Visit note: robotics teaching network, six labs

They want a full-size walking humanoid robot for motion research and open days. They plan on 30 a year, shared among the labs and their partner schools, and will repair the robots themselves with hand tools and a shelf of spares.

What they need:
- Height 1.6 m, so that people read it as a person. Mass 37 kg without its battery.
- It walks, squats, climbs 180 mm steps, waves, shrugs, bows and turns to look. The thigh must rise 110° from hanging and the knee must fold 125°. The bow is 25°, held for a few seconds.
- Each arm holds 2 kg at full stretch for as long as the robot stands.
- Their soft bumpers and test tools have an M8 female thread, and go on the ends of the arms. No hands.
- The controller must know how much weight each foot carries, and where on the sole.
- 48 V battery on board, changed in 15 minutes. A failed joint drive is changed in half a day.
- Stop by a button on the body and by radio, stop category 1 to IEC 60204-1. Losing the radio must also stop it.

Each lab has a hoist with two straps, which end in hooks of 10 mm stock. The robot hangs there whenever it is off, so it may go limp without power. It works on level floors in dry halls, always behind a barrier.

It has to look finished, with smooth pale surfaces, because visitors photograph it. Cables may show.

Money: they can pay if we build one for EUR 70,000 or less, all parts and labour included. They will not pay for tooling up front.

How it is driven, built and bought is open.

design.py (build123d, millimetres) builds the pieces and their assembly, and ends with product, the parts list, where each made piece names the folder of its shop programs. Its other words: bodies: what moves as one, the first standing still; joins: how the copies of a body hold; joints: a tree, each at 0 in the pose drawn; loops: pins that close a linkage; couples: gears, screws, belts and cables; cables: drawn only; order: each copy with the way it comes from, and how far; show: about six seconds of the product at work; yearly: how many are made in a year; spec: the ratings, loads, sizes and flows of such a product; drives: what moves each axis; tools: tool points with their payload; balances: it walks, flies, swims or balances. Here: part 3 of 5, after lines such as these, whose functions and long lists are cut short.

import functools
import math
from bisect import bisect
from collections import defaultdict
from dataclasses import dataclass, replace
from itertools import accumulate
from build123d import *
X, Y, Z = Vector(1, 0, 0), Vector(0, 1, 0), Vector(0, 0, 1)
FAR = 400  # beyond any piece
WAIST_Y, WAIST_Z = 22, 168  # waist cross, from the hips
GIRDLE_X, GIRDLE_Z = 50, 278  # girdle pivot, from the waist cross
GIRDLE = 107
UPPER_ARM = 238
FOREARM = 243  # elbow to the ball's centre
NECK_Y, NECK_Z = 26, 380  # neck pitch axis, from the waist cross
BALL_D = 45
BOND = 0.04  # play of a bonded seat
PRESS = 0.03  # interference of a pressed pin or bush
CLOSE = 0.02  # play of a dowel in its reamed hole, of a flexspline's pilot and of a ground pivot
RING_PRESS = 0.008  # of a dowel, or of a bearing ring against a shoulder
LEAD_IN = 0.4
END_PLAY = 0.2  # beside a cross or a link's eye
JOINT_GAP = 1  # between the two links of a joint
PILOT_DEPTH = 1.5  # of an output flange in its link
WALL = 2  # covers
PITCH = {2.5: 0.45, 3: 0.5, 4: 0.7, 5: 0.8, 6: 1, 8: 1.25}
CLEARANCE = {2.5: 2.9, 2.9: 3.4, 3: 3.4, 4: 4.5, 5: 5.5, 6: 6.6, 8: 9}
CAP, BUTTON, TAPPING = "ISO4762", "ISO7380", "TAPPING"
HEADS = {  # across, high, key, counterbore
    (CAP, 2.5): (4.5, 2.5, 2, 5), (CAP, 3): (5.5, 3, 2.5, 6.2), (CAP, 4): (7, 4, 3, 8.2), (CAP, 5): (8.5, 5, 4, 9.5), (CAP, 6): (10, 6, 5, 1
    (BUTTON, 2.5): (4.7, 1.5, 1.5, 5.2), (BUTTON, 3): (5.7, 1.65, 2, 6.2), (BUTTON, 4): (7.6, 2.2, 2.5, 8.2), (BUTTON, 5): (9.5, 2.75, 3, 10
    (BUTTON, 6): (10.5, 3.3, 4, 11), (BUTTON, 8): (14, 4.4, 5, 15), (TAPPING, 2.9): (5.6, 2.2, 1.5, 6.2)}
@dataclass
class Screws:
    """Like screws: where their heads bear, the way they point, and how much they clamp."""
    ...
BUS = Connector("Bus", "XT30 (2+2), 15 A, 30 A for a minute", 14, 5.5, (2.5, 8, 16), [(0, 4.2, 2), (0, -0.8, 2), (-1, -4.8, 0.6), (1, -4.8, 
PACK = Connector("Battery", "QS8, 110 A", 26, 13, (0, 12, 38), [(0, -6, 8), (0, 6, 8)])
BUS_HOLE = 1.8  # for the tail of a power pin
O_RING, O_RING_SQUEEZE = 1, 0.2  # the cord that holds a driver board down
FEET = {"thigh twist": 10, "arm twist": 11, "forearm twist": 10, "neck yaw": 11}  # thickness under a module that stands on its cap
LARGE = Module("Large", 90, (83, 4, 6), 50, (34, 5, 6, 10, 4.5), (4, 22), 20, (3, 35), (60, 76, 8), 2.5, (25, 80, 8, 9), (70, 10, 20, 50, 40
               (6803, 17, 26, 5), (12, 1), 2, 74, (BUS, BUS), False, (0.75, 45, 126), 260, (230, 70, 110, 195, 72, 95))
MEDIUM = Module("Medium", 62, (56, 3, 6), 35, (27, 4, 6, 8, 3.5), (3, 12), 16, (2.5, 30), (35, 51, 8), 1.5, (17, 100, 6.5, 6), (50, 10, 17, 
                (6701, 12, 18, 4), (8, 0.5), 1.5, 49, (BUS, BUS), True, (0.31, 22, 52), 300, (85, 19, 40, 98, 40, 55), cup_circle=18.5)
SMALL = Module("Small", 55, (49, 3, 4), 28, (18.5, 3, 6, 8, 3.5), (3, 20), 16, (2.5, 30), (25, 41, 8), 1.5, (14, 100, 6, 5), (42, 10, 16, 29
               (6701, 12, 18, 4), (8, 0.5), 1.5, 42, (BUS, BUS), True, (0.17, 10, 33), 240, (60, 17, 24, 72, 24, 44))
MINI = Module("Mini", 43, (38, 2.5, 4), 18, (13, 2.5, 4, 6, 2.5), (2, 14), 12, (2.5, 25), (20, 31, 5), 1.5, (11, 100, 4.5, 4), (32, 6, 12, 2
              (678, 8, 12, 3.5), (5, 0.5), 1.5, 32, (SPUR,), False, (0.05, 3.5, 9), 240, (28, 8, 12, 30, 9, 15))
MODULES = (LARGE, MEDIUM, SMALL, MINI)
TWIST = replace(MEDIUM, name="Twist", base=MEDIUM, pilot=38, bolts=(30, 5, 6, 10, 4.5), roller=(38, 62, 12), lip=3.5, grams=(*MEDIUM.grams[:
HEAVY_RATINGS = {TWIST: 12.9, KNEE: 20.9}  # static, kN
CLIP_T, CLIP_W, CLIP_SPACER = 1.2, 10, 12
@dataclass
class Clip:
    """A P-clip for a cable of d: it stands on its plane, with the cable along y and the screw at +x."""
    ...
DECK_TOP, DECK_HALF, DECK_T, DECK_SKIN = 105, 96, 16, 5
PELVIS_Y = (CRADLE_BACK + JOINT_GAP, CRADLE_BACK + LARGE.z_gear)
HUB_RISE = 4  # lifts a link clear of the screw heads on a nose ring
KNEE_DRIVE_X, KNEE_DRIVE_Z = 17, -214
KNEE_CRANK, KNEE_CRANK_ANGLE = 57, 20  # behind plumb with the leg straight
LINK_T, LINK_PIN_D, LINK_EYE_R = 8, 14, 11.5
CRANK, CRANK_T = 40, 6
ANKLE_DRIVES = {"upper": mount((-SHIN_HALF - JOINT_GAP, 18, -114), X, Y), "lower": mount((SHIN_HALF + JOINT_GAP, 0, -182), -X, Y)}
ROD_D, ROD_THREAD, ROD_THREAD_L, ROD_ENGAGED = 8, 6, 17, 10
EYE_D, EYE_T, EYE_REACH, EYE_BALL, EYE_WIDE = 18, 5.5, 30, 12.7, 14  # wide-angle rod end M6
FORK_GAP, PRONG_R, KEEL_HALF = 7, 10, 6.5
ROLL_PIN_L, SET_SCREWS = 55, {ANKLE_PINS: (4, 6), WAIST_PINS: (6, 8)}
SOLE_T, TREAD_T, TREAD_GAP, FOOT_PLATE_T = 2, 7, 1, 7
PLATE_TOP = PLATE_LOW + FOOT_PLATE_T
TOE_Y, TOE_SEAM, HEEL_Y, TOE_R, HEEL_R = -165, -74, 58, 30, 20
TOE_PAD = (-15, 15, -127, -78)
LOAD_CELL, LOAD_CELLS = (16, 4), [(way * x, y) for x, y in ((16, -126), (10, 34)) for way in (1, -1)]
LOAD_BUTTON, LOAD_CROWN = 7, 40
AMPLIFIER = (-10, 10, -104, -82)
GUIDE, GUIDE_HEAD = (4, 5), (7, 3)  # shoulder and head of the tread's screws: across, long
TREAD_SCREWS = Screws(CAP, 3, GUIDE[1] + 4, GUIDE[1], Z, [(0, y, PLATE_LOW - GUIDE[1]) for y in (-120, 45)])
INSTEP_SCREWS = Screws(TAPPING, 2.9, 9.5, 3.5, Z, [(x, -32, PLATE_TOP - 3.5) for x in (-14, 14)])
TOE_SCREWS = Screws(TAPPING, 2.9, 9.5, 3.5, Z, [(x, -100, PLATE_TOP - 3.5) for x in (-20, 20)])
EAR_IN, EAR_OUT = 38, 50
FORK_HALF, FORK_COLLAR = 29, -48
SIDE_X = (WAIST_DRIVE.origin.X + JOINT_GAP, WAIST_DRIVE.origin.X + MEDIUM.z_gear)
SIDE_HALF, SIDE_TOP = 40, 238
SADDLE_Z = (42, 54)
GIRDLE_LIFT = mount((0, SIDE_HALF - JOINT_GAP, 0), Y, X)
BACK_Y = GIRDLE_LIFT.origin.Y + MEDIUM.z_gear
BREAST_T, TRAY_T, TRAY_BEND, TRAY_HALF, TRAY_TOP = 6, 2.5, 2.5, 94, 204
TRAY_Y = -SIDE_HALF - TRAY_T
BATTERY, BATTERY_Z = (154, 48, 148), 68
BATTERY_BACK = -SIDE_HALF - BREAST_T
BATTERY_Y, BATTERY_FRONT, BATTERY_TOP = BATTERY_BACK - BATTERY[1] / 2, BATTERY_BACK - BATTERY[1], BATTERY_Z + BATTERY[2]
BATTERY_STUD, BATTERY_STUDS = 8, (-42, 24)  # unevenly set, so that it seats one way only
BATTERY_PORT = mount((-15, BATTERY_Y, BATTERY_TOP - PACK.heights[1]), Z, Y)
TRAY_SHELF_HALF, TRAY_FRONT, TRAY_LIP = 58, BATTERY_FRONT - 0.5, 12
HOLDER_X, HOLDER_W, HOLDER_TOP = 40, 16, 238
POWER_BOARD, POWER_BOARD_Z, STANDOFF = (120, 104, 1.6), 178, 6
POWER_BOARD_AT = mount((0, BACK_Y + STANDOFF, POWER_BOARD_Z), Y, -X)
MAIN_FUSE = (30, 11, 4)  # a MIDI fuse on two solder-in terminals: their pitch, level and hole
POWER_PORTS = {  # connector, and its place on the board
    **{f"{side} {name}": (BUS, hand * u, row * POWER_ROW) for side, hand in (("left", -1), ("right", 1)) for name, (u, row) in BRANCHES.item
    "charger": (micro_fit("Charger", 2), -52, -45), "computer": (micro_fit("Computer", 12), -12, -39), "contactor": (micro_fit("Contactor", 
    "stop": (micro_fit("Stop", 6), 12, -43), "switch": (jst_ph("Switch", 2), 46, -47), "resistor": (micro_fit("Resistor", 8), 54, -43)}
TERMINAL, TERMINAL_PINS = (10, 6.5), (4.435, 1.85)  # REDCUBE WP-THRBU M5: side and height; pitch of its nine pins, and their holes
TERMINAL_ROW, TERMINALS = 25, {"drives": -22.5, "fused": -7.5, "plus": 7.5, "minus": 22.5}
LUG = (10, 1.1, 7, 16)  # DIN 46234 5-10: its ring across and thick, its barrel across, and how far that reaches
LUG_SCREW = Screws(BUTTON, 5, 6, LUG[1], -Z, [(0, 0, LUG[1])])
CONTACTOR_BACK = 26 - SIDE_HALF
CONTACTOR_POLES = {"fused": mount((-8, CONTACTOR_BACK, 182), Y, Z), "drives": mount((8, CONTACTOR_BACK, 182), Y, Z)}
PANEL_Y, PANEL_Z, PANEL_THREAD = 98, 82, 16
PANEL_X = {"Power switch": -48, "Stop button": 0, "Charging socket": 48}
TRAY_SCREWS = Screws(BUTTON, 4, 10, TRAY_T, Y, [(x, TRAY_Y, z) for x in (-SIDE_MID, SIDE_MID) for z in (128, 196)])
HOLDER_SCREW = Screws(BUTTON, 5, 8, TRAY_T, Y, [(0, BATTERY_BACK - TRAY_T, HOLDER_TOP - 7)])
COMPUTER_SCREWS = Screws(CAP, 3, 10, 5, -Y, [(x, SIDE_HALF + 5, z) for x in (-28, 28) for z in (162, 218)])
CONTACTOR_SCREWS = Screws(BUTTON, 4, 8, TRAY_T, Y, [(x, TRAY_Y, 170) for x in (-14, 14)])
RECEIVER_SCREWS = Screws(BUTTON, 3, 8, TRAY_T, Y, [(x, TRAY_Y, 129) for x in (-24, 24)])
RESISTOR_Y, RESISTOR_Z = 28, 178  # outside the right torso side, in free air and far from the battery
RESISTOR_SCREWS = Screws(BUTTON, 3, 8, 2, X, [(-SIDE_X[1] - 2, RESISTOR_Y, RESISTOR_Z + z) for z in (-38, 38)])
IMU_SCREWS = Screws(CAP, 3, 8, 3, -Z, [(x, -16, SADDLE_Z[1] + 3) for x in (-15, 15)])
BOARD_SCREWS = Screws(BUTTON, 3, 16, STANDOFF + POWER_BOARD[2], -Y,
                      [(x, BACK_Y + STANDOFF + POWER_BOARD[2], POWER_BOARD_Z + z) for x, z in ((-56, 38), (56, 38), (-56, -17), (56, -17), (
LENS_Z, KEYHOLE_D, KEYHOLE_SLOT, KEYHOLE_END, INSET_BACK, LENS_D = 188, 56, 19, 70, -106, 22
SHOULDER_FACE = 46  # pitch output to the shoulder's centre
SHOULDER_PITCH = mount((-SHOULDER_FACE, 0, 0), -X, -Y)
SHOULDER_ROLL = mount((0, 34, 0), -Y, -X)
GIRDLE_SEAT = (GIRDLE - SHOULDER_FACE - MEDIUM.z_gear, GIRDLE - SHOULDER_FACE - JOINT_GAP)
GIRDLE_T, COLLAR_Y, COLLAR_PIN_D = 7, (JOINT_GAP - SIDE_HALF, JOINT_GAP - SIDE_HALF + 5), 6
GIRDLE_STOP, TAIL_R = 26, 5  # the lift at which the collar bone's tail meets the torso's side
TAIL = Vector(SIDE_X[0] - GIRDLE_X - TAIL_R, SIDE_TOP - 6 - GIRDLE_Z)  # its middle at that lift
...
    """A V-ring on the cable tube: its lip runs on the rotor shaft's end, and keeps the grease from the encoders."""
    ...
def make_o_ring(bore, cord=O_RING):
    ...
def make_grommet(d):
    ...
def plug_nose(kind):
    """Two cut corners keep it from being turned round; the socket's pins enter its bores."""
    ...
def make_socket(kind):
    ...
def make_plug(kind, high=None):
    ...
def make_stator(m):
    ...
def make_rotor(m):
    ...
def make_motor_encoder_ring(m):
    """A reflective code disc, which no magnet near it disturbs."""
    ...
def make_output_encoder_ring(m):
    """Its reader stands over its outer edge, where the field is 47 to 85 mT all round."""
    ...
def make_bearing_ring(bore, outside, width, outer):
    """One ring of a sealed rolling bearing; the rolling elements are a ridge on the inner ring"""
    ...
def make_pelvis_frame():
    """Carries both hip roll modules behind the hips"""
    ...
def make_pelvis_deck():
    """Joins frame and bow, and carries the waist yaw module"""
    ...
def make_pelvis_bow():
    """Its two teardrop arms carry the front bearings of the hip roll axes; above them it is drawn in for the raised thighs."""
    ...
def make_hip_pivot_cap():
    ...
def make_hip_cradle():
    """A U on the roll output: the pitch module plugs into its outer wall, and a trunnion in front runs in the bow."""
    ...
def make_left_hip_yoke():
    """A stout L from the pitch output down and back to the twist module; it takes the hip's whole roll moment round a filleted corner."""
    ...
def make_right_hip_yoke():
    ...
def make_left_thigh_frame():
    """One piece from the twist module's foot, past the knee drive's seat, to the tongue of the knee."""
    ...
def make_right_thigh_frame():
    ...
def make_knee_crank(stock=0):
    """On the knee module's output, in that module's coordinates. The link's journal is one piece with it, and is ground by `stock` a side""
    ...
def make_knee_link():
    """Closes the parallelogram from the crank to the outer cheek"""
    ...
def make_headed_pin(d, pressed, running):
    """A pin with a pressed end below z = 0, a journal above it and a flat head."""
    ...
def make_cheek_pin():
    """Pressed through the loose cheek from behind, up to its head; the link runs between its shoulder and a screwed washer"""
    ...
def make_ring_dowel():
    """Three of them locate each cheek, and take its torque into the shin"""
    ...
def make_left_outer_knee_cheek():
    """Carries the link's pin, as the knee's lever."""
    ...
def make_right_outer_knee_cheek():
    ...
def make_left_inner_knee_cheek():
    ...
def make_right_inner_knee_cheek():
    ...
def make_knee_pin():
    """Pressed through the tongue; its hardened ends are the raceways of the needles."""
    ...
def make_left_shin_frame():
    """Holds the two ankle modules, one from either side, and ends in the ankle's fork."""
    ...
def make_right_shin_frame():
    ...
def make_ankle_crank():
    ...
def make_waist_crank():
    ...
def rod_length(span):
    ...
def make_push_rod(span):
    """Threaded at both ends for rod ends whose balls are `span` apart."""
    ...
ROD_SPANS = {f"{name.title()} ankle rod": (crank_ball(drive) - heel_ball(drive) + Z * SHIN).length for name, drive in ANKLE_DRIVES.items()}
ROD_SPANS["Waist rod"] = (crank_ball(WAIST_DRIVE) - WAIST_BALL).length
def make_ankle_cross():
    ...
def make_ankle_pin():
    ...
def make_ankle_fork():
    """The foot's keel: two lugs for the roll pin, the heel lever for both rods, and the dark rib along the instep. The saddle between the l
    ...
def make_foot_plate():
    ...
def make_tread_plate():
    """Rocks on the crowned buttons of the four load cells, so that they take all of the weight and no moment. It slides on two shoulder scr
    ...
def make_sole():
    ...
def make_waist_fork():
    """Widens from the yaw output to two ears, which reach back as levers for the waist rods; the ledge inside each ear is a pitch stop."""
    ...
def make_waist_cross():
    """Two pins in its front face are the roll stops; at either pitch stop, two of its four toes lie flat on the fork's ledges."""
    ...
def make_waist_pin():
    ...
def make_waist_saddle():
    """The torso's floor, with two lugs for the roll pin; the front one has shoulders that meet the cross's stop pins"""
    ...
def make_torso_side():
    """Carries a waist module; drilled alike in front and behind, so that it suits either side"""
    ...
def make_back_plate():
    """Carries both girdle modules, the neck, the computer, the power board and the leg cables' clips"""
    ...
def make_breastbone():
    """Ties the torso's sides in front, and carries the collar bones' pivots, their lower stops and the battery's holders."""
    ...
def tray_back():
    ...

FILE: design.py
def make_battery_tray():
    """Bent sheet: the battery stands on its shelf behind a lip, and the chest cover is screwed to its wings"""
    half, root, front, outer = TRAY_SHELF_HALF, BATTERY_Z + TRAY_BEND, TRAY_FRONT, TRAY_BEND + TRAY_T
    under, lip = BATTERY_Z - TRAY_T, BATTERY_Z + TRAY_LIP
    with BuildPart() as tray:
        pad("x", -half, half, outline((front, BATTERY_Z, TRAY_BEND), (front, lip), (front - TRAY_T, lip), (front - TRAY_T, under, outer), (-SIDE_HALF, under, outer),
                                      (-SIDE_HALF, root + 12), (TRAY_Y, root + 12), (TRAY_Y, BATTERY_Z, TRAY_BEND)))
        pad("y", TRAY_Y, -SIDE_HALF, tray_back())
        drilled([(x, BATTERY_Y, under) for x in BATTERY_STUDS], Z, BATTERY_STUD + 0.5, TRAY_T)
        for screws in (TRAY_SCREWS, CONTACTOR_SCREWS, RECEIVER_SCREWS, CHEST_SCREWS):
            cleared(screws)
    return tray.part


def make_battery_holder():
    """Two of them hook over the battery's top and tie it to the breastbone"""
    outer, over, hook = TRAY_BEND + TRAY_T, BATTERY_TOP + TRAY_T, BATTERY_TOP - TRAY_LIP
    with BuildPart() as holder:
        pad("x", -HOLDER_W / 2, HOLDER_W / 2, outline(
            (BATTERY_BACK, HOLDER_TOP), (BATTERY_BACK - TRAY_T, HOLDER_TOP), (BATTERY_BACK - TRAY_T, over, TRAY_BEND), (BATTERY_FRONT - TRAY_T, over, outer),
            (BATTERY_FRONT - TRAY_T, hook), (BATTERY_FRONT, hook), (BATTERY_FRONT, BATTERY_TOP, TRAY_BEND), (BATTERY_BACK, BATTERY_TOP, outer)))
        cleared(HOLDER_SCREW)
    return holder.part


def make_power_board():
    wide, high, thick = POWER_BOARD
    with BuildPart() as board:
        pad("z", 0, thick, oblong(-wide / 2, wide / 2, -high / 2, high / 2))
        drilled([POWER_BOARD_AT.to_local_coords(Vector(spot)) for spot in BOARD_SCREWS.spots], -Z, 3.2, thick)
        pitch, level, hole = MAIN_FUSE
        drilled([(way * pitch / 2, level, 0) for way in (1, -1)], Z, hole, thick)
        drilled([(u, v - math.copysign(1, v) * y, 0) for kind, u, v in POWER_PORTS.values() if kind is BUS for _, y, _ in BUS.pins[:2]], Z, BUS_HOLE, thick)
        pitch, hole = TERMINAL_PINS
        drilled([(u + i * pitch, TERMINAL_ROW + k * pitch, 0) for u in TERMINALS.values() for i in (-1, 0, 1) for k in (-1, 0, 1)], Z, hole, thick)
    return board.part


# ---------------------------------------------------------------- Girdle and arm

def make_girdle_link():
    """An L from the girdle module's output out to the seat of the shoulder pitch module; a boss above and below takes the lifting eye of either side."""
    back = GIRDLE_LIFT.origin.Y
    plate, flat = back - GIRDLE_T, SHOULDER_HUB_R
    upper = [(back, flat), (30, flat + 10, -10), (7, EYE_Z - 3, 3), (-7, EYE_Z - 3, 3), (COLLAR_Y[1], 15)]
    with BuildPart() as link:
        pad("y", plate, back, contour((0, 0, flat), (GIRDLE_SEAT[1], -flat), (GIRDLE_SEAT[1], flat)))
        pad("x", *GIRDLE_SEAT, contour(*upper, *((y, -z, *radius) for y, z, *radius in upper[::-1])))
        module_seat(MEDIUM, shifted(SHOULDER_PITCH, X * GIRDLE), through=True)
        output_hub(MEDIUM, GIRDLE_LIFT, back - plate, cabled=True)
        for screws in (COLLAR_SCREWS, EYE_BOLT, OTHER_EYE_BOLT):
            tapped(screws)
    return link.part


def make_left_collar_bone():
    """Steadies the girdle link, on which the robot hangs in slings, from the front; its tail ends the lift both ways."""
    flank = SIDE_X[0] - GIRDLE_X
    at_stop = (flank - 2 * TAIL_R - 8, -18.5, -8), (TAIL.X, TAIL.Y, TAIL_R), (flank + 8, -29.5, -8)
    tail = [(*tuple(Vector(u, v).rotate(Axis.Z, -GIRDLE_STOP))[:2], r) for u, v, r in at_stop]
    with BuildPart() as bone:
        pad("y", *COLLAR_Y, contour((0, 0, 21), *tail, (0, 0, 21), (GIRDLE_SEAT[1] - 6, -9, 6), (GIRDLE_SEAT[1] - 6, 9, 6)))
        reamed([(0, COLLAR_Y[0], 0)], Y, COLLAR_PIN_D, COLLAR_Y[1] - COLLAR_Y[0])
        cleared(COLLAR_SCREWS, sunk=2)
    return bone.part


def make_right_collar_bone():
    return mirror(make_left_collar_bone(), Plane.YZ)


def make_collar_pin():
    return make_headed_pin(COLLAR_PIN_D, COLLAR_Y[1] - COLLAR_Y[0], JOINT_GAP + BREAST_T + END_PLAY)


def make_shoulder_bracket():
    """An L from the pitch output to the seat of the roll module."""
    face = SHOULDER_ROLL.origin.Y
    front, back, inside = face - MEDIUM.z_gear, face - JOINT_GAP, ARM_PLATE - SHOULDER_FACE
    with BuildPart() as bracket:
        pad("x", -SHOULDER_FACE, inside, contour((0, 0, SHOULDER_HUB_R), (back, -SHOULDER_HUB_R), (back, SHOULDER_HUB_R)))
        pad("y", front, back, contour((0, 0, MEDIUM.d / 2), (inside, SHOULDER_HUB_R), (inside, -SHOULDER_HUB_R)))
        module_seat(MEDIUM, SHOULDER_ROLL)
        output_hub(MEDIUM, SHOULDER_PITCH, ARM_PLATE, cabled=True)
    return bracket.part


def make_upper_arm_frame():
    """Hangs from the roll output; its bore leads a driver down to the twist module's output."""
    face, end = SHOULDER_ROLL.origin.Y, ARM_TWIST.origin.Z
    back, top, low = face + ARM_PLATE, -44, end + HUB_RISE
    floor = PILOT_DEPTH + SMALL.output_screws.grip
    with BuildPart() as frame:
        pad("y", face, back, contour((0, 0, SHOULDER_HUB_R), (-ARM_HALF, top), (ARM_HALF, top)))
        pad("x", -ARM_HALF, ARM_HALF, outline((back, top), (back, top - 8, 8), (ARM_HALF, top - 32, 20), (ARM_HALF, low), (-ARM_HALF, low), (-ARM_HALF, top, 3)))
        pad("z", end, low, disc(36))
        drilled([(0, 0, top)], -Z, SMALL_HEADS, top - end - floor)
        output_hub(MEDIUM, SHOULDER_ROLL, ARM_PLATE, cabled=True)
        output_hub(SMALL, ARM_TWIST, floor)
        tapped_through(UPPER_ARM_SCREWS, 2 * ARM_HALF)
        tapped_through(ARM_CLIP.screws(1, -1), ARM_PLATE)
    return frame.part


def make_left_elbow_bracket():
    """From the twist module's foot to the elbow's seat; scooped in front for the folded forearm, and slotted for the cables."""
    twist = shifted(ARM_TWIST, Z * UPPER_ARM)
    top = twist.origin.Z - SMALL.z_flange
    neck, inner, outer = top - FEET["arm twist"], ELBOW.origin.X - SMALL.z_gear, ELBOW.origin.X - JOINT_GAP
    with BuildPart() as bracket:
        pad("z", neck, top, disc(SMALL.d))
        pad("x", inner, outer, contour((0, 0, SMALL.d / 2), (17, neck - 10), (17, neck), (-17, neck), (-17, neck - 8), (-5, 36, -7)))
        pad("x", -outer, -inner, outline((20, 31, 3), (17, neck - 10), (17, neck), (-17, neck), (-17, neck - 8), (6, 31, 3)))
        pad("y", -17, 17, oblong(-inner, inner, neck - 6, neck))
        pocket("y", -17, 17, oblong(-inner, inner, neck - 20, neck, 4.2))
        module_seat(SMALL, ELBOW)
        module_foot(SMALL, twist, top - neck + 4)
    return bracket.part


def make_right_elbow_bracket():
    return mirror(make_left_elbow_bracket(), Plane.YZ)


def make_forearm_yoke():
    """An L from the elbow's output to the foot of the forearm twist module."""
    face, foot = ELBOW.origin.X, FOREARM_TWIST.origin.Z + MINI.z_flange
    outer, shelf = face + ARM_PLATE, foot + FEET["forearm twist"]
    with BuildPart() as yoke:
        pad("x", face, outer, contour(*both_sides((11, shelf), (23, -23, -12), (0, 0, ARM_HUB_R))))
        pad("z", foot, shelf, contour((0, 0, MINI.d / 2), (face, -17.5, -6.5), (outer, -11), (outer, 11), (face, 17.5, -6.5)))
        drilled([X * outer], -X, SMALL_HEADS, ARM_PLATE - PILOT_DEPTH - SMALL.output_screws.grip)
        output_hub(SMALL, ELBOW, ARM_PLATE)
        module_foot(MINI, FOREARM_TWIST, shelf - foot)
        screws = FOREARM_SCREWS
        tapped_through(Screws(screws.kind, screws.d, screws.length, screws.grip, screws.way, screws.spots[:1]), ARM_PLATE)
        tapped(screws)
    return yoke.part


def make_wrist_hub():
    """On the forearm module's output, in that module's coordinates; the stem slides over it"""
    d = WRIST_HUB_D - 0.1
    with BuildPart() as hub:
        turned([(0, 0), (30, 0), (30, -HUB_RISE), (d, -HUB_RISE), (d, LEAD_IN - WRIST_HUB_L), (d - 2 * LEAD_IN, -WRIST_HUB_L), (0, -WRIST_HUB_L)])
        output_hub(MINI, Plane.XY, WRIST_HUB_L)
        for screws in STEM_SCREWS:
            tapped(screws, Plane(FOREARM_TWIST.location.inverse()))
    return hub.part


STEM_TOP, STEM_END = FOREARM_TWIST.origin.Z - HUB_RISE, BALL_FLAT - FOREARM


def make_wrist_stem():
    """A hollow taper that ends in the ball's M8 stud."""
    socket, tip = STEM_TOP - WRIST_HUB_L, STEM_END - STUD_L
    with BuildPart() as stem:
        turned([(WRIST_HUB_D, STEM_TOP), (STEM_D[0], STEM_TOP), (STEM_D[0], socket), (STEM_D[1], STEM_END), (8, STEM_END), (8, tip + 0.8), (6.4, tip), (0, tip),
                (0, STEM_TOP - 86), (20, STEM_TOP - 80), (20, socket), (WRIST_HUB_D, socket)])
        for screws in STEM_SCREWS:
            cleared(Screws(screws.kind, screws.d, screws.length, screws.grip + 1, screws.way, screws.spots), sunk=3)
    return stem.part


# ---------------------------------------------------------------- Neck and head

def make_neck_base():
    under = NECK_SEAT - FEET["neck yaw"]
    with BuildPart() as base:
        pad("z", under, NECK_SEAT, disc(MINI.d, 0, NECK_Y))
        pad("y", SIDE_HALF - 6, SIDE_HALF, outline(*both_sides((16, 250, 4), (16, under))))
        module_foot(MINI, shifted(NECK_YAW, (0, NECK_Y, NECK_Z)), NECK_SEAT - under)
        cleared(NECK_SCREWS, sunk=2)
        tapped(THROAT_SCREW)
    return base.part


def make_neck_column():
    """From the yaw output up to the seat of the pitch module."""
    foot, face = NECK_YAW.origin.Z, NECK_PITCH.origin.X
    inner, outer, top = face - MINI.z_gear, face - JOINT_GAP, foot + NECK_HUB
    with BuildPart() as column:
        pad("z", foot, foot + HUB_RISE, disc(26))
        pad("z", foot + HUB_RISE, top, contour((0, 0, 14), (inner, -12), (outer, -12), (outer, 12), (inner, 12)))
        pad("x", inner, outer, contour(*both_sides((12, top), (20, -23, -8), (0, 0, MINI.d / 2))))
        output_hub(MINI, NECK_YAW, top - foot)
        module_seat(MINI, NECK_PITCH)
    return column.part


def make_head_frame():
    """Rises from the pitch output to a shelf for the shell and a wall for the depth camera"""
    face, (low, top) = NECK_PITCH.origin.X, HEAD_SHELF
    outer = face + 5
    with BuildPart() as frame:
        pad("x", face, outer, contour((0, 0, 14), (18, low), (-18, low)))
        pad("x", -outer, outer, outline((-30, low), (20, low), (20, top), (-25, top, 7), (-25, top + 30), (-30, top + 30)))
        output_hub(MINI, NECK_PITCH, outer - face)
        cleared(HEAD_CAMERA_SCREWS)
        tapped(SKULL_SCREWS)
    return frame.part


# ---------------------------------------------------------------- Covers

def shell(rows, at, **ends):
    add(body(rows, at=at, draft=0, **ends))
    add(body(rows, WALL, at=at, draft=0, **ends), mode=Mode.SUBTRACT)


def mid_wall(rows, at, **ends):
    return body(rows, WALL / 2, at=at, draft=0, **ends)


def thigh_ridge(down, x):
    """The muscle line that sweeps from the outer hip to the inner knee."""
    start, end, x_start, x_end, high, wide = THIGH_RIDGE
    t = min(max((down - start) / (end - start), 0), 1)
    return high * math.sin(math.pi * t) * math.exp(-((x - x_start - t * (x_end - x_start)) / wide) ** 2)


@functools.cache
def make_left_thigh_cover():
    with BuildPart() as cover:
        shell(THIGH_ROWS, DOWNWARD, side=1, relief=thigh_ridge)
        within = mid_wall(THIGH_ROWS, DOWNWARD, side=1, relief=thigh_ridge)
        add(Solid.extrude(across("y", -28, oblong(-10, 10, THIGH_SLOT_Z - 6, THIGH_SLOT_Z + 6, 2)), -Y * 30) & within)
        wells(THIGH_FRONT_SCREWS, within)
        pocket("y", -FAR, -30, oblong(-8, 8, THIGH_SLOT_Z - 4, THIGH_SLOT_Z + 4, 1))  # the recess over the knee
    return cover.part


def make_right_thigh_cover():
    return mirror(make_left_thigh_cover(), Plane.YZ)


@functools.cache
def make_left_thigh_back_cover():
    """Ends above the room that the folded shin needs, and is notched for the knee crank and, at its mouth, for the cables"""
    with BuildPart() as cover:
        shell(THIGH_ROWS, DOWNWARD, side=-1)
        pocket("x", -FAR, FAR, outline((-1, THIGH_BACK_END), (70, THIGH_BACK_END + 72), (70, -FAR), (-1, -FAR)))
        pocket("x", KNEE_DRIVE_X - 2, FAR, oblong(-FAR, FAR, -FAR, KNEE_DRIVE_Z + KNEE_CRANK + LINK_EYE_R + 2))
        pocket("x", -FAR, FAR, oblong(-20, 24, -THIGH_ROWS[0][0] - 22, 0, 10))
        wells(THIGH_BACK_SCREWS, mid_wall(THIGH_ROWS, DOWNWARD))
    return cover.part


def make_right_thigh_back_cover():
    return mirror(make_left_thigh_back_cover(), Plane.YZ)


def make_shin_cover():
    """Open behind, where the cranks and rods swing."""
    top, end, plugs = -SHIN_ROWS[0][0], -SHIN_ROWS[-1][0], ANKLE_DRIVES["lower"].origin.Z
    with BuildPart() as cover:
        shell(SHIN_ROWS, DOWNWARD, side=1)
        pocket("x", -FAR, FAR, outline((-20, top + 1), (20, top + 1), (20, top - 22)))
        pocket("x", -FAR, FAR, outline((-10, end - 1), (20, end - 1), (20, end + 48)))
        pocket("x", -FAR, FAR, outline((13, plugs - 16), (9.5, plugs - 9), (9.5, plugs + 9), (13, plugs + 16)))  # room for the lower module's plugs
        wells(SHIN_COVER_SCREWS, mid_wall(SHIN_ROWS, DOWNWARD))
    return cover.part


@functools.cache
def make_left_upper_arm_cover():
    """Wraps the front and the outside, and rises to a point beside the shoulder."""
    with BuildPart() as cover:
        shell(UPPER_ARM_ROWS, DOWNWARD)
        pocket("y", -FAR, FAR, outline((-50, -60), (20, -30, 40), (40, -10), (40, 0), (-50, 0)))
        pocket("z", -FAR, 0, outline((-60, -34), (14, 20), (60, 20), (60, 60), (-60, 60)))
        wells([UPPER_ARM_SCREWS], mid_wall(UPPER_ARM_ROWS, DOWNWARD))
    return cover.part


def make_right_upper_arm_cover():
    return mirror(make_left_upper_arm_cover(), Plane.YZ)


@functools.cache
def make_left_forearm_cover():
    """A leaf over the front and the outside, with its point toward the wrist."""
    with BuildPart() as cover:
        shell(FOREARM_ROWS, DOWNWARD)
        pad("y", -FAR, 12, outline((40, -166), (40, -10), (4, -10), (-25, -42, 30), (-25, -100, 30)), Mode.INTERSECT)
        pocket("z", -FAR, 0, outline((-60, -26), (40, 24), (-60, 24)))
        wells([FOREARM_SCREWS], mid_wall(FOREARM_ROWS, DOWNWARD))
    return cover.part


def make_right_forearm_cover():
    return mirror(make_left_forearm_cover(), Plane.YZ)


def keyhole(grow=0):
    r = KEYHOLE_SLOT / 2
    return (disc(KEYHOLE_D + 2 * grow, 0, LENS_Z) + contour((0, LENS_Z, r + grow), (0, KEYHOLE_END + r, r + grow))).face()


def make_chest_cover():
    with BuildPart() as cover:
        shell(CHEST_ROWS, FORWARD, end=CHEST_END)
        posts(CHEST_SCREWS, mid_wall(CHEST_ROWS, FORWARD, end=CHEST_END))
        add(Solid.extrude(across("y", INSET_BACK - 2, keyhole(3)), -Y * 40) & mid_wall(CHEST_ROWS, FORWARD, end=CHEST_END))  # rim for the inset's flange
        pocket("y", -FAR, INSET_BACK, keyhole(0.2))
    return cover.part


def make_keyhole_inset():
    """Comes through the chest cover from behind; dished round the camera's lens."""
    front = -CHEST_ROWS[-1][0]
    with BuildPart() as inset:
        add(body(CHEST_ROWS, at=FORWARD, draft=0, end=CHEST_END))
        pad("y", -FAR, INSET_BACK - 1, keyhole(), Mode.INTERSECT)
        pad("y", INSET_BACK - 2, INSET_BACK, keyhole(2))
        holes([(0, front, LENS_Z)], Y, [(42, 0), (LENS_D + 0.2, 13), (LENS_D + 0.2, INSET_BACK - front)])
    return inset.part

def make_back_cover():
    """Over the power board, with vents, the stop button, the power switch and the charging socket"""
    before_panel = lambda inset: Solid.extrude(across("y", PANEL_Y - inset, oblong(-FAR, FAR, -FAR, FAR)), -Y * FAR)
    with BuildPart() as cover:
        add(body(BACK_ROWS, at=BACKWARD, draft=0))
        add(body(BACK_ROWS, WALL, at=BACKWARD, draft=0) & before_panel(WALL), mode=Mode.SUBTRACT)
        for spot in BACK_COVER_SCREWS.spots:
            pad("y", BACK_Y, BACK_Y + 4, disc(11, spot[0], spot[2]))
        wells([BACK_COVER_SCREWS], mid_wall(BACK_ROWS, BACKWARD) & before_panel(WALL / 2))
        for k in range(6):
            pocket("y", PANEL_Y - 4, FAR, oblong(-40, 40, 160 + 9 * k, 164 + 9 * k, 1.5))
        pocket("z", 0, FAR, oblong(-53, 53, 40, 82, 6))  # cable ways above and below
        pocket("y", 70, FAR, oblong(-58, 58, 233, FAR, 6))
        drilled([(x, PANEL_Y + 1, PANEL_Z) for x in PANEL_X.values()], -Y, PANEL_THREAD + 0.2, 5)  # IEC 60947-5-1, 16 mm, and GX16
    return cover.part


def pelvis_body(inset):
    """A flat triangle in front, and a facet to either side of it that sweeps back out of the raised thigh's way."""
    def level(z, front, crease, corner):
        half = PELVIS_HALF - inset
        return across("z", z, outline(*both_sides((crease, front + inset, 30 - inset), (half, corner + inset, 8 - inset), (half - 14, PELVIS_Y[1] + inset)))).outer_wire()
    return Solid.make_loft([level(PELVIS_TIP - 1 - inset, -78, 8, -44), level(PELVIS_TOP - 7 - inset / 2, -83, 64, -31), level(PELVIS_TOP - inset, -78, 66, -27)], ruled=True)


def make_pelvis_cover():
    with BuildPart() as cover:
        add(pelvis_body(0))
        add(pelvis_body(WALL), mode=Mode.SUBTRACT)
        pad("y", -FAR, FAR, outline(*both_sides((9, PELVIS_TIP, 5), (54, 26, 60), (PELVIS_HALF + 2, 76), (PELVIS_HALF + 2, FAR))), Mode.INTERSECT)
        pocket("x", -FAR, FAR, outline((-28, -FAR), (-28, 66), (-8, 100, 10), (WAIST_Y - 8, 100), (WAIST_Y - 8, FAR), (FAR, FAR), (FAR, -FAR)))  # the sides stand open over the hips
        pocket("z", DECK_TOP, FAR, disc(62, 0, WAIST_Y))
        wells([PELVIS_COVER_SCREWS], pelvis_body(WALL / 2))
    return cover.part


def make_waist_cover():
    """The dark apron that closes the front of the waist fork."""
    def tapered(inset):
        low, top = (across("z", z, outline(*both_sides((half - inset, front + inset, 6 - inset), (half - inset, inset - FORK_HALF)))).outer_wire()
                    for z, half, front in ((FORK_COLLAR + inset, FORK_HALF, WAIST_COVER_Y + 3), (WAIST_COVER_TOP + inset, EAR_IN + 4, WAIST_COVER_Y)))
        return Solid.make_loft([low, top], ruled=True)
    with BuildPart() as cover:
        add(tapered(0))
        add(tapered(WALL), mode=Mode.SUBTRACT)
        wells([WAIST_COVER_SCREWS], tapered(WALL / 2))
    return cover.part


def make_throat_cover():
    """The dark round cap before the neck yaw module; its rim and its tab lie on the module's drum and on the neck base."""
    z = THROAT_SCREW.spots[0][2]
    with BuildPart() as cover:
        pad("y", THROAT_Y, NECK_Y - 8, disc(THROAT_D, 0, THROAT_Z))
        fillet(cover.edges().filter_by(GeomType.CIRCLE).sort_by(Axis.Y)[0], 1)
        pocket("y", THROAT_Y + WALL - 0.5, NECK_Y, disc(THROAT_D - 2 * WALL, 0, THROAT_Z))
        pad("y", THROAT_Y, NECK_Y, contour((0, z, 5), (0, z + 4, 5)))
        pocket("z", z - 6, FAR, disc(MINI.d, 0, NECK_Y))
        drilled(THROAT_SCREW.spots, Y, CLEARANCE[THROAT_SCREW.d], 2 * WALL)
    return cover.part


FOOT_ENDS = dict(start=(HEEL_R, "dome"), end=(TOE_R, "z"))


def make_instep_cover():
    with BuildPart() as cover:
        shell(FOOT_ROWS, FORWARD, side=1, **FOOT_ENDS)
        pocket("y", -FAR, TOE_SEAM + 0.5, oblong(-FAR, FAR, -FAR, FAR))
        posts(INSTEP_SCREWS, mid_wall(FOOT_ROWS, FORWARD, **FOOT_ENDS))
        pocket("z", PLATE_TOP - 1, 0, oblong(-KEEL_HALF - 1, KEEL_HALF + 1, TOE_SEAM + 5, CRANK + 10, 1))
    return cover.part


def make_toe_cover():
    x0, x1, y0, y1 = TOE_PAD
    with BuildPart() as cover:
        shell(FOOT_ROWS, FORWARD, side=1, **FOOT_ENDS)
        pocket("y", TOE_SEAM - 0.5, FAR, oblong(-FAR, FAR, -FAR, FAR))
        posts(TOE_SCREWS, mid_wall(FOOT_ROWS, FORWARD, **FOOT_ENDS))
        pocket("z", PLATE_TOP - 1, 0, oblong(x0 - 0.3, x1 + 0.3, y0 - 0.3, y1 + 0.3, 2))
    return cover.part


def make_toe_pad():
    """The dark hood over the load cells' amplifier, flush in the toe cover's window."""
    x0, x1, y0, y1 = TOE_PAD
    with BuildPart() as hood:
        pad("z", PLATE_TOP, 0, oblong(x0, x1, y0, y1, 2))
        pocket("x", x0, x1, outline((y0, -37), (y1, -30), (y1, 0), (y0, 0)))
        pocket("x", x0 + WALL, x1 - WALL, outline((y0 + WALL, PLATE_TOP), (y1, PLATE_TOP), (y1, -33), (y0 + WALL, -39.5)))
    return hood.part


def face_form(inset):
    return body(FACE_ROWS, inset, at=FORWARD, draft=0, end=FACE_END)


def make_visor():
    """The glossy black face."""
    with BuildPart() as visor:
        add(face_form(0))
        add(face_form(FACE_T), mode=Mode.SUBTRACT)
        pocket("y", FACE_Y - 0.1, 0, oblong(-FAR, FAR, -FAR, FAR))  # less the glue line
    return visor.part


def make_head_shell():
    """The back of the head; the visor is bonded to the ledge inside its rim, and both lift off as one."""
    _, x0, x1, z0, z1, fullness, widest = SKULL_ROWS[0]
    rim = lambda inset: Face(BACKWARD * section(FACE_Y, x0 + inset, x1 - inset, z0 + inset, z1 - inset, fullness, widest, 0, 0))
    with BuildPart() as head:
        shell(SKULL_ROWS, BACKWARD, end=SKULL_END)
        extrude(rim(1.2) - rim(7), amount=WALL, dir=Y)
        pocket("z", -FAR, 50, oblong(-29, 29, -42, 60, 8))  # the neck's opening
        wells([SKULL_SCREWS], mid_wall(SKULL_ROWS, BACKWARD, end=SKULL_END))
    return head.part


# ---------------------------------------------------------------- Other bought parts

def make_screw(kind, d, length):
    head, high, key, _ = HEADS[kind, d]
    crown = [(head, 0.9 * high), (head - 0.2 * high, high)] if kind == CAP else [(head, 0.2 * high), (0.8 * head, 0.7 * high), (0.5 * head, high)]
    with BuildPart() as screw:
        turned([(0, -length), (d, -length), (d, 0), (head, 0), *crown, (0, high)])
        with BuildSketch(Plane.XY.offset(high)):
            RegularPolygon(key / 2, 6, major_radius=False)
        extrude(amount=-0.55 * high, mode=Mode.SUBTRACT)
    return screw.part


def make_nut(d, flats, high):
    with BuildPart() as nut:
        with BuildSketch():
            RegularPolygon(flats / 2, 6, major_radius=False)
            Circle(d / 2, mode=Mode.SUBTRACT)
        extrude(amount=high)
    return nut.part


def make_lock_nut():
    with BuildPart() as nut:
        add(make_nut(ROD_THREAD, 10, 5.2))
        turned([(ROD_THREAD, 5.2), (9.4, 5.2), (8, 7), (ROD_THREAD, 7)])
    return nut.part


def make_sleeve(bore, outside, length):
    with BuildPart() as part:
        turned(sleeve(bore, outside, 0, length))
    return part.part


def make_set_screw(d, length):
    with BuildPart() as screw:
        turned([(0, -length), (0.6 * d, -length), (d, 0.2 * d - length), (d, 0), (0, 0)])
        with BuildSketch():
            RegularPolygon(d / 4, 6, major_radius=False)
        extrude(amount=-d / 2, mode=Mode.SUBTRACT)
    return screw.part


def make_roll_pin(d, pull):
    with BuildPart() as pin:
        turned([(0, 1.5 * pull), (pull, 1.5 * pull), (pull, 0), (d - CLOSE, 0), (d - CLOSE, ROLL_PIN_L - 1), (d - 0.6, ROLL_PIN_L), (0, ROLL_PIN_L)])
    return pin.part


def make_cable_clip(d):
    r = d / 2 + CLIP_T
    with BuildPart() as clip:
        pad("y", -CLIP_W / 2, CLIP_W / 2, disc(2 * r, 0, r))
        pad("z", 0, 2 * CLIP_T, outline((0, -CLIP_W / 2), (13 + d / 2, -CLIP_W / 2, 4), (13 + d / 2, CLIP_W / 2, 4), (0, CLIP_W / 2)))
        pocket("y", -CLIP_W / 2, CLIP_W / 2, disc(d, 0, r))
        cleared(Clip(d, Plane.XY).screws())
    return clip.part


def make_rod_end_eye():
    with BuildPart() as eye:
        pad("x", -EYE_T / 2, EYE_T / 2, disc(EYE_D))
        turned([(0, -7), (EYE_T - 0.5, -7), (EYE_T - 0.5, -11), (10, -16), (10, -EYE_REACH), (ROD_THREAD, -EYE_REACH), (ROD_THREAD, 12 - EYE_REACH), (0, 12 - EYE_REACH)])
        Sphere(EYE_BALL / 2 + 0.03, rotation=(0, 90, 0), mode=Mode.SUBTRACT)
    return eye.part


def make_rod_end_ball():
    with BuildPart() as ball:
        Sphere(EYE_BALL / 2)
        shoulder = [(7.8, EYE_WIDE / 2 - 1.6), (10, EYE_WIDE / 2 - 0.5), (10, EYE_WIDE / 2), (0, EYE_WIDE / 2)]
        turned([(d, -z) for d, z in shoulder[::-1]] + shoulder)
        Hole(ROD_THREAD / 2 + 0.01)
    return ball.part


def make_hand_ball():
    with BuildPart() as ball:
        Sphere(BALL_D / 2)
        pocket("z", BALL_FLAT, BALL_D, disc(BALL_D))
        holes([(0, 0, BALL_FLAT)], -Z, [(9, 0), (9, BALL_RECESS), (8, BALL_RECESS), (8, STUD_L + 3)])
    return ball.part


def make_lifting_eye():
    with BuildPart() as eye:
        turned([(0, -EYE_BOLT.length), (EYE_BOLT.d, -EYE_BOLT.length), (EYE_BOLT.d, 0), (15, 0), (15, 3), (9, 6), (0, 6)])
        with Locations((0, 0, 15)):
            Torus(10.5, 2.8, rotation=(90, 0, 0))
    return eye.part


def make_unit(x, y, z, screws, radius=3):
    """A boxed unit between the given limits, with threaded inserts for its screws."""
    with BuildPart() as unit:
        pad("y", *y, oblong(*x, *z, radius))
        holes(screws.spots, screws.way, [(screws.d, screws.grip), (screws.d, screws.length + 2)])
    return unit.part


def make_battery():
    """Two studs under it key it to the tray, and its socket is sunk in its top."""
    half = BATTERY[0] / 2
    with BuildPart() as pack:
        pad("y", BATTERY_FRONT, BATTERY_BACK, oblong(-half, half, BATTERY_Z, BATTERY_TOP, 10))
        fillet(pack.edges().filter_by(Plane.XZ), 3)
        for x in BATTERY_STUDS:
            pad("z", BATTERY_Z - 4, BATTERY_Z, disc(BATTERY_STUD, x, BATTERY_Y))
        add(BATTERY_PORT * plug_nose(PACK), mode=Mode.SUBTRACT)
    return pack.part


def make_stop_receiver():
    z = RECEIVER_SCREWS.spots[0][2]
    return make_unit((-34, 34), (-SIDE_HALF, 18 - SIDE_HALF), (z - 16, z + 16), RECEIVER_SCREWS)


def make_brake_resistor():
    y, z, foot = RESISTOR_Y, RESISTOR_Z, -SIDE_X[1]
    with BuildPart() as resistor:
        pad("x", foot - RESISTOR_SCREWS.grip, foot, oblong(y - 10, y + 10, z - 42, z + 42, 2))
        pad("x", foot - 14, foot, oblong(y - 10, y + 10, z - 33, z + 33, 1))
        cleared(RESISTOR_SCREWS)
    return resistor.part


def make_load_cell():
    """It is bonded in the foot plate, and the tread bears on its crowned button."""
    d, high = LOAD_CELL
    with BuildPart() as cell:
        with Locations((0, 0, high + TREAD_GAP - LOAD_CROWN)):
            Sphere(LOAD_CROWN, rotation=(90, 0, 0))
        pad("z", high, high + 2 * TREAD_GAP, disc(LOAD_BUTTON), Mode.INTERSECT)
        pad("z", 0, high, disc(d - BOND))
    return cell.part


def make_tread_screw():
    (d, long), (head, high), screws = GUIDE, GUIDE_HEAD, TREAD_SCREWS
    with BuildPart() as screw:
        turned([(0, -screws.length), (screws.d, -screws.length), (screws.d, -long), (d - CLOSE, -long), (d - CLOSE, 0), (head, 0), (head, high), (0, high)])
        with BuildSketch(Plane.XY.offset(high)):
            RegularPolygon(1, 6, major_radius=False)
        extrude(amount=-0.55 * high, mode=Mode.SUBTRACT)
    return screw.part


def make_power_terminal():
    side, high = TERMINAL
    with BuildPart() as terminal:
        pad("z", 0, high, oblong(-side / 2, side / 2, -side / 2, side / 2))
        drilled([(0, 0, high)], -Z, LUG_SCREW.d, high - 0.3)
    return terminal.part


def make_cable_lug():
    ring, thick, barrel, reach = LUG
    with BuildPart() as lug:
        pad("z", 0, thick, contour((0, 0, ring / 2), (reach / 2 + 1, -2.5), (reach / 2 + 1, 2.5)))
        pad("x", reach / 2, reach, disc(barrel, 0, barrel / 2 + 0.1))
        cleared(LUG_SCREW)
    return lug.part


def make_load_amplifier():
    with BuildPart() as amplifier:
        pad("z", PLATE_TOP, PLATE_TOP + 7, oblong(*AMPLIFIER, 1))
    return amplifier.part


def make_computer():
    with BuildPart() as computer:
        add(make_unit((-40, 40), (0, SIDE_HALF), (142, 228), COMPUTER_SCREWS))
        holes([(0, 0, 185)], Y, [(50, 0), (50, 4), (20, 4), (20, 1)])  # its fan
    return computer.part


def make_contactor():
    with BuildPart() as contactor:
        add(make_unit((-22, 22), (-SIDE_HALF, CONTACTOR_BACK), (148, 192), CONTACTOR_SCREWS))
        drilled([pole.origin for pole in CONTACTOR_POLES.values()], -Y, LUG_SCREW.d, 8)
    return contactor.part


def make_depth_camera():
    z = HEAD_CAMERA_SCREWS.spots[0][2]
    with BuildPart() as camera:
        add(make_unit((-21, 21), (-53, -30), (z - 21, z + 21), HEAD_CAMERA_SCREWS, 8))
        drilled([(x, -53, z) for x in (-9, 9)], Y, 10, 1)
    return camera.part


def make_chest_camera():
    with BuildPart() as camera:
        pad("y", INSET_BACK, INSET_BACK + 6, oblong(-16, 16, LENS_Z - 16, LENS_Z + 16, 3))
        holes([(0, INSET_BACK, LENS_Z)], -Y, [(LENS_D, 0), (LENS_D, 10), (16, 13), (8, 14.5)], mode=Mode.ADD)
    return camera.part


def make_inertial_unit():
    y, floor = IMU_SCREWS.spots[0][1], SADDLE_Z[1]
    with BuildPart() as unit:
        pad("z", floor, floor + IMU_SCREWS.grip, oblong(-19, 19, y - 11, y + 11, 3))
        pad("z", floor, floor + 12, oblong(-11, 11, y - 10, y + 10, 2))
        cleared(IMU_SCREWS)
    return unit.part


def make_stop_button():
    """Collar and mushroom head; for all three panel parts the panel's face is z = 0."""
    with BuildPart() as button:
        turned([(0, -9.5), (PANEL_THREAD, -9.5), (PANEL_THREAD, 0), (20, 0), (20, 5), (13, 5), (13, 13), (30, 13), (30, 20), (26, 25), (16, 27), (0, 27)])
    return button.part


def make_stop_contacts():
    with BuildPart() as contacts:
        pad("z", -15.5, -9.5, oblong(-10, 10, -10, 10, 2))
        pad("z", -28, -15.5, oblong(-8.8, 8.8, -8.9, 8.9))
    return contacts.part


def make_power_switch():
    with BuildPart() as switch:
        turned([(0, -26), (14, -26), (14, -15), (PANEL_THREAD, -15), (PANEL_THREAD, 0), (18, 0), (18, 1.2), (16.4, 2), (12, 2), (12, 2.3), (0, 2.3)])
    return switch.part


def make_charging_socket():
    with BuildPart() as socket:
        turned([(0, -14), (10, -14), (10, -9.5), (PANEL_THREAD, -9.5), (PANEL_THREAD, -4.5), (19, -4.5), (19, -WALL), (PANEL_THREAD, -WALL),
                (PANEL_THREAD, 9.5), (13.2, 9.5), (13.2, 0), (0, 0)])
    return socket.part


# ---------------------------------------------------------------- List of pieces

ALUMINIUM, STEEL, NYLON = "aluminium 7075-T6", "alloy steel 42CrMo4", "PA12"
BRIGHT, DARK, GREY = "aluminium", "#34353a anodised", "#77736f anodised"
WHITE, SILVER, CHARCOAL, BLACK = "#e9e6e1 paint", "#d6d5d0 paint", "#34353a paint", "#1d1e22 plastic"
SHAPES, PIECES, SYMMETRY = {}, {}, {}


def made(name, make, material, finish, even="y", **more):
    """`even` names the axis across which the piece is symmetric, so that it serves the right side too."""
    SHAPES[name], SYMMETRY[name] = make, even
    PIECES[name] = {"folder": name.lower().replace(" ", "_"), "material": material, "finish": finish, **more}


def bought(name, make, sold_as, even="y", **more):
    SHAPES[name], SYMMETRY[name] = make, even
    PIECES[name] = {"bought": sold_as, **more}
    return name


def thread(d, start, end, male=False):
    return {"male": male, "d": d, "pitch": PITCH.get(d, 1), "from": list(Vector(start)), "to": list(Vector(end))}


def inserts(screws):
    return [thread(screws.d, Vector(spot) + screws.way * screws.grip, Vector(spot) + screws.way * (screws.length + 2)) for spot in screws.spots]


def bearing(name, sold_as, size, grams):
    for ring in ("inner", "outer"):
        bought(f"{name} {ring} ring", functools.partial(make_bearing_ring, *size, ring == "outer"), sold_as,
               material="bearing steel", finish="bright steel", grams=grams / 2)


def ball_bearing(number, *size):
    grams = round(0.0045 * (size[1] ** 2 - size[0] ** 2) * size[2], 1)
    bearing(f"Bearing {number}", f"sealed ball bearing {number}-2RS, {size[0]} x {size[1]} x {size[2]}", size, grams)
    return f"Bearing {number} inner ring", f"Bearing {number} outer ring"


def bush(bore, length):
    return bought(f"Bush {bore}x{length}", functools.partial(make_sleeve, bore + 0.02, bore + 2 + PRESS, length), f"wrapped composite bush {bore} x {bore + 2} x {length}",
                  material="steel, bronze and PTFE", finish="bronze", grams=round(0.024 * (bore + 1) * length, 1))


def cable_bush(d, length):
    return bought(f"Cable bush {d:g}x{length:g}", functools.partial(make_sleeve, d - 0.8, d - BOND, length), f"nylon sleeve {d:g}, cut to {length:g}",
                  material="PA6", finish=BLACK, grams=0.1)


def dowel(d, length):
    return bought(f"Dowel {d}x{length}", functools.partial(make_sleeve, 0, d + RING_PRESS, length), f"hardened dowel pin {d} m6 x {length}, steel, ISO 8734",
                  material="hardened steel, 60 HRC", finish="ground steel", grams=round(0.0062 * d * d * length, 1))


def connector(kind, half):
    """The name of a "socket" or a "plug"."""
    return bought(f"{kind.name} {half}", functools.partial(make_socket if half == "socket" else make_plug, kind), f"keyed {half}, {kind.series}",
                  material="PA6 and brass", finish=BLACK, grams=round(0.0012 * kind.long * kind.wide * kind.heights[2], 1))


# The slim seals, the two smaller motors, the code discs and the medium and twist roller bearings are ordered to size
# Sockets and plugs have the sizes of their series; solder tails and latches are left off
for m in MODULES:
    sized = lambda make: functools.partial(make, m)
    made(f"{m.name} motor housing", sized(make_motor_housing), ALUMINIUM, DARK)
    made(f"{m.name} end cap", sized(make_end_cap), ALUMINIUM, DARK)
    made(f"{m.name} output flange", sized(make_output_flange), STEEL, "blackened steel")
    made(f"{m.name} rotor shaft", sized(make_rotor_shaft), "stainless steel 303", "stainless steel")
    made(f"{m.name} cable tube", sized(make_cable_tube), "stainless steel 304", "stainless steel")
    made(f"{m.name} driver board", sized(make_driver_board), "FR4", "green plastic")
    reducer = f"strain wave reducer, short cup component set {m.gear[0]} with Oldham hub, {m.gear[1]} to 1, {m.torque[1]} N m"
    for part, make, grams in zip(("circular spline", "flexspline", "wave generator"), (make_circular_spline, make_flexspline, make_wave_generator), m.grams):
        bought(f"{m.name} {part}", sized(make), reducer, material="alloy steel", finish="bright steel", grams=grams)
    PIECES[f"{m.name} circular spline"]["threads"] = [thread(m.closing[0], (spot.X, spot.Y, m.z_case), (spot.X, spot.Y, m.z_gear)) for spot in m.closing_screws.spots]
    motor = f"frameless torque motor {m.motor[0]} x {m.motor[1]}, bore {m.motor[4]}, {m.torque[0]} N m, 48 V"
    bought(f"{m.name} stator", sized(make_stator), motor, material="electrical steel and copper", finish="copper", grams=m.grams[3])
    bought(f"{m.name} rotor", sized(make_rotor), motor, material="steel and magnets", finish="nickel", grams=m.grams[4])
    bearing(f"{m.name} roller bearing", "sealed crossed roller bearing {} x {} x {}, full complement, width ground to 0.01".format(*m.roller), m.roller, m.grams[5])
    bought(f"{m.name} shaft seal", sized(make_shaft_seal), f"lip seal {m.ball[1] + 1.5} x {m.ball[2]} x {m.seal}, NBR", material="rubber NBR", finish="black rubber", grams=0.5)
    bought(f"{m.name} tube seal", sized(make_tube_seal), f"V-ring for a shaft of {m.tube[0]}, {m.z_gear - m.z_cup_top:g} high, NBR",
           material="rubber NBR", finish="black rubber", grams=0.1)
    bought(f"{m.name} O-ring", functools.partial(make_o_ring, m.board_d - 2 * O_RING), f"ORING {m.board_d - 2 * O_RING}x{O_RING}")
    bought(f"{m.name} motor encoder ring", sized(make_motor_encoder_ring), f"reflective optical code disc with index, 318 lines an inch, on a hub of bore {m.motor[4] - 2}",
           material="stainless steel 304", finish="chrome", grams=m.motor[4] / 10)
    bought(f"{m.name} output encoder ring", sized(make_output_encoder_ring), f"absolute magnetic encoder ring, NdFeB N42SH, magnetised across, bore {m.tube[0]}",
           material="NdFeB", finish="nickel", grams=m.tube[0] / 4)

for m, rating in HEAVY_RATINGS.items():
    made(f"{m.name} output flange", functools.partial(make_heavy_flange, m), STEEL, "blackened steel")
    made(f"{m.name} bearing retainer", functools.partial(make_bearing_retainer, m), STEEL, "blackened steel")
    bearing(f"{m.name} roller bearing", "sealed crossed roller bearing {} x {} x {}, full complement, static rating {} kN, width ground to 0.01".format(*m.roller, rating), m.roller, m.grams[5])
for m in (TWIST, SMALL, MINI):
    made(f"{m.name} nose ring", functools.partial(make_nose_ring, m), ALUMINIUM, DARK)
for d in (LARGE.tube[0], MEDIUM.tube[0]):
    bought(f"Grommet {d}", functools.partial(make_grommet, d), f"grommet for a {d} hole in a wall of 1", material="rubber NBR", finish="black rubber", grams=0.1)

made("Large clamp ring", make_large_clamp_ring, STEEL, "blackened steel")
made("Medium clamp ring", make_medium_clamp_ring, STEEL, "blackened steel")
made("Pelvis frame", make_pelvis_frame, ALUMINIUM, DARK)
made("Pelvis deck", make_pelvis_deck, ALUMINIUM, DARK)
made("Pelvis bow", make_pelvis_bow, ALUMINIUM, GREY)
made("Hip pivot cap", make_hip_pivot_cap, "aluminium 5052-H32", GREY)
made("Hip cradle", make_hip_cradle, ALUMINIUM, DARK, "z")
made("Left hip yoke", make_left_hip_yoke, ALUMINIUM, DARK, "x")
made("Right hip yoke", make_right_hip_yoke, ALUMINIUM, DARK, "x")
made("Left thigh frame", make_left_thigh_frame, ALUMINIUM, BRIGHT, "x")
made("Right thigh frame", make_right_thigh_frame, ALUMINIUM, BRIGHT, "x")
made("Knee crank", make_knee_crank, STEEL, "blackened steel")
made("Knee link", make_knee_link, STEEL, "nickel", "x")
made("Cheek pin", make_cheek_pin, STEEL, "blackened steel")
made("Ring dowel", make_ring_dowel, STEEL, "blackened steel")
made("Left outer knee cheek", make_left_outer_knee_cheek, ALUMINIUM, DARK, "x")
made("Right outer knee cheek", make_right_outer_knee_cheek, ALUMINIUM, DARK, "x")
made("Left inner knee cheek", make_left_inner_knee_cheek, ALUMINIUM, DARK, "x")
made("Right inner knee cheek", make_right_inner_knee_cheek, ALUMINIUM, DARK, "x")
made("Knee pin", make_knee_pin, "bearing steel 100Cr6", "ground steel")
made("Left shin frame", make_left_shin_frame, ALUMINIUM, BRIGHT, "x")
made("Right shin frame", make_right_shin_frame, ALUMINIUM, BRIGHT, "x")
made("Ankle crank", make_ankle_crank, STEEL, "blackened steel")
made("Waist crank", make_waist_crank, STEEL, "blackened steel")
for rod, span in ROD_SPANS.items():
    half = rod_length(span) / 2
    made(rod, functools.partial(make_push_rod, span), "steel C45", "blackened steel",
         threads=[thread(ROD_THREAD, Z * way * half, Z * way * (half - ROD_THREAD_L + 2), male=True) for way in (1, -1)])
made("Ankle cross", make_ankle_cross, STEEL, "blackened steel", "x")
made("Ankle pin", make_ankle_pin, STEEL, "blackened steel")
made("Ankle fork", make_ankle_fork, ALUMINIUM, DARK, "x")
made("Foot plate", make_foot_plate, ALUMINIUM, BRIGHT, "x")
made("Tread plate", make_tread_plate, ALUMINIUM, BRIGHT, "x")
made("Sole", make_sole, "rubber", "#a9a7a3 rubber", "x")
made("Waist fork", make_waist_fork, ALUMINIUM, DARK)
made("Waist cross", make_waist_cross, STEEL, "blackened steel")
made("Waist pin", make_waist_pin, STEEL, "blackened steel")
made("Waist saddle", make_waist_saddle, ALUMINIUM, DARK)
made("Torso side", make_torso_side, ALUMINIUM, DARK)
made("Back plate", make_back_plate, ALUMINIUM, DARK)
made("Breastbone", make_breastbone, ALUMINIUM, DARK)
made("Battery tray", make_battery_tray, "aluminium 5052-H32", DARK)
made("Battery holder", make_battery_holder, "structural steel S355", "blackened steel", "x")
made("Power board", make_power_board, "FR4", "green plastic")
made("Girdle link", make_girdle_link, ALUMINIUM, GREY, "z")
made("Left collar bone", make_left_collar_bone, ALUMINIUM, GREY, "x")
made("Right collar bone", make_right_collar_bone, ALUMINIUM, GREY, "x")
made("Collar pin", make_collar_pin, "stainless steel 303", "stainless steel")
made("Shoulder bracket", make_shoulder_bracket, ALUMINIUM, BRIGHT, "z")
made("Upper arm frame", make_upper_arm_frame, ALUMINIUM, BRIGHT, "x")
made("Left elbow bracket", make_left_elbow_bracket, ALUMINIUM, DARK, "x")
made("Right elbow bracket", make_right_elbow_bracket, ALUMINIUM, DARK, "x")
made("Forearm yoke", make_forearm_yoke, ALUMINIUM, BRIGHT)
made("Wrist hub", make_wrist_hub, ALUMINIUM, BRIGHT)
made("Wrist stem", make_wrist_stem, ALUMINIUM, BRIGHT, threads=[thread(8, Z * (STEM_END - STUD_L), Z * (STEM_END - 2), male=True)])
made("Neck base", make_neck_base, ALUMINIUM, DARK)

made("Neck column", make_neck_column, ALUMINIUM, DARK)
made("Head frame", make_head_frame, ALUMINIUM, DARK)
made("Left thigh cover", make_left_thigh_cover, NYLON, WHITE, "x")
made("Right thigh cover", make_right_thigh_cover, NYLON, WHITE, "x")
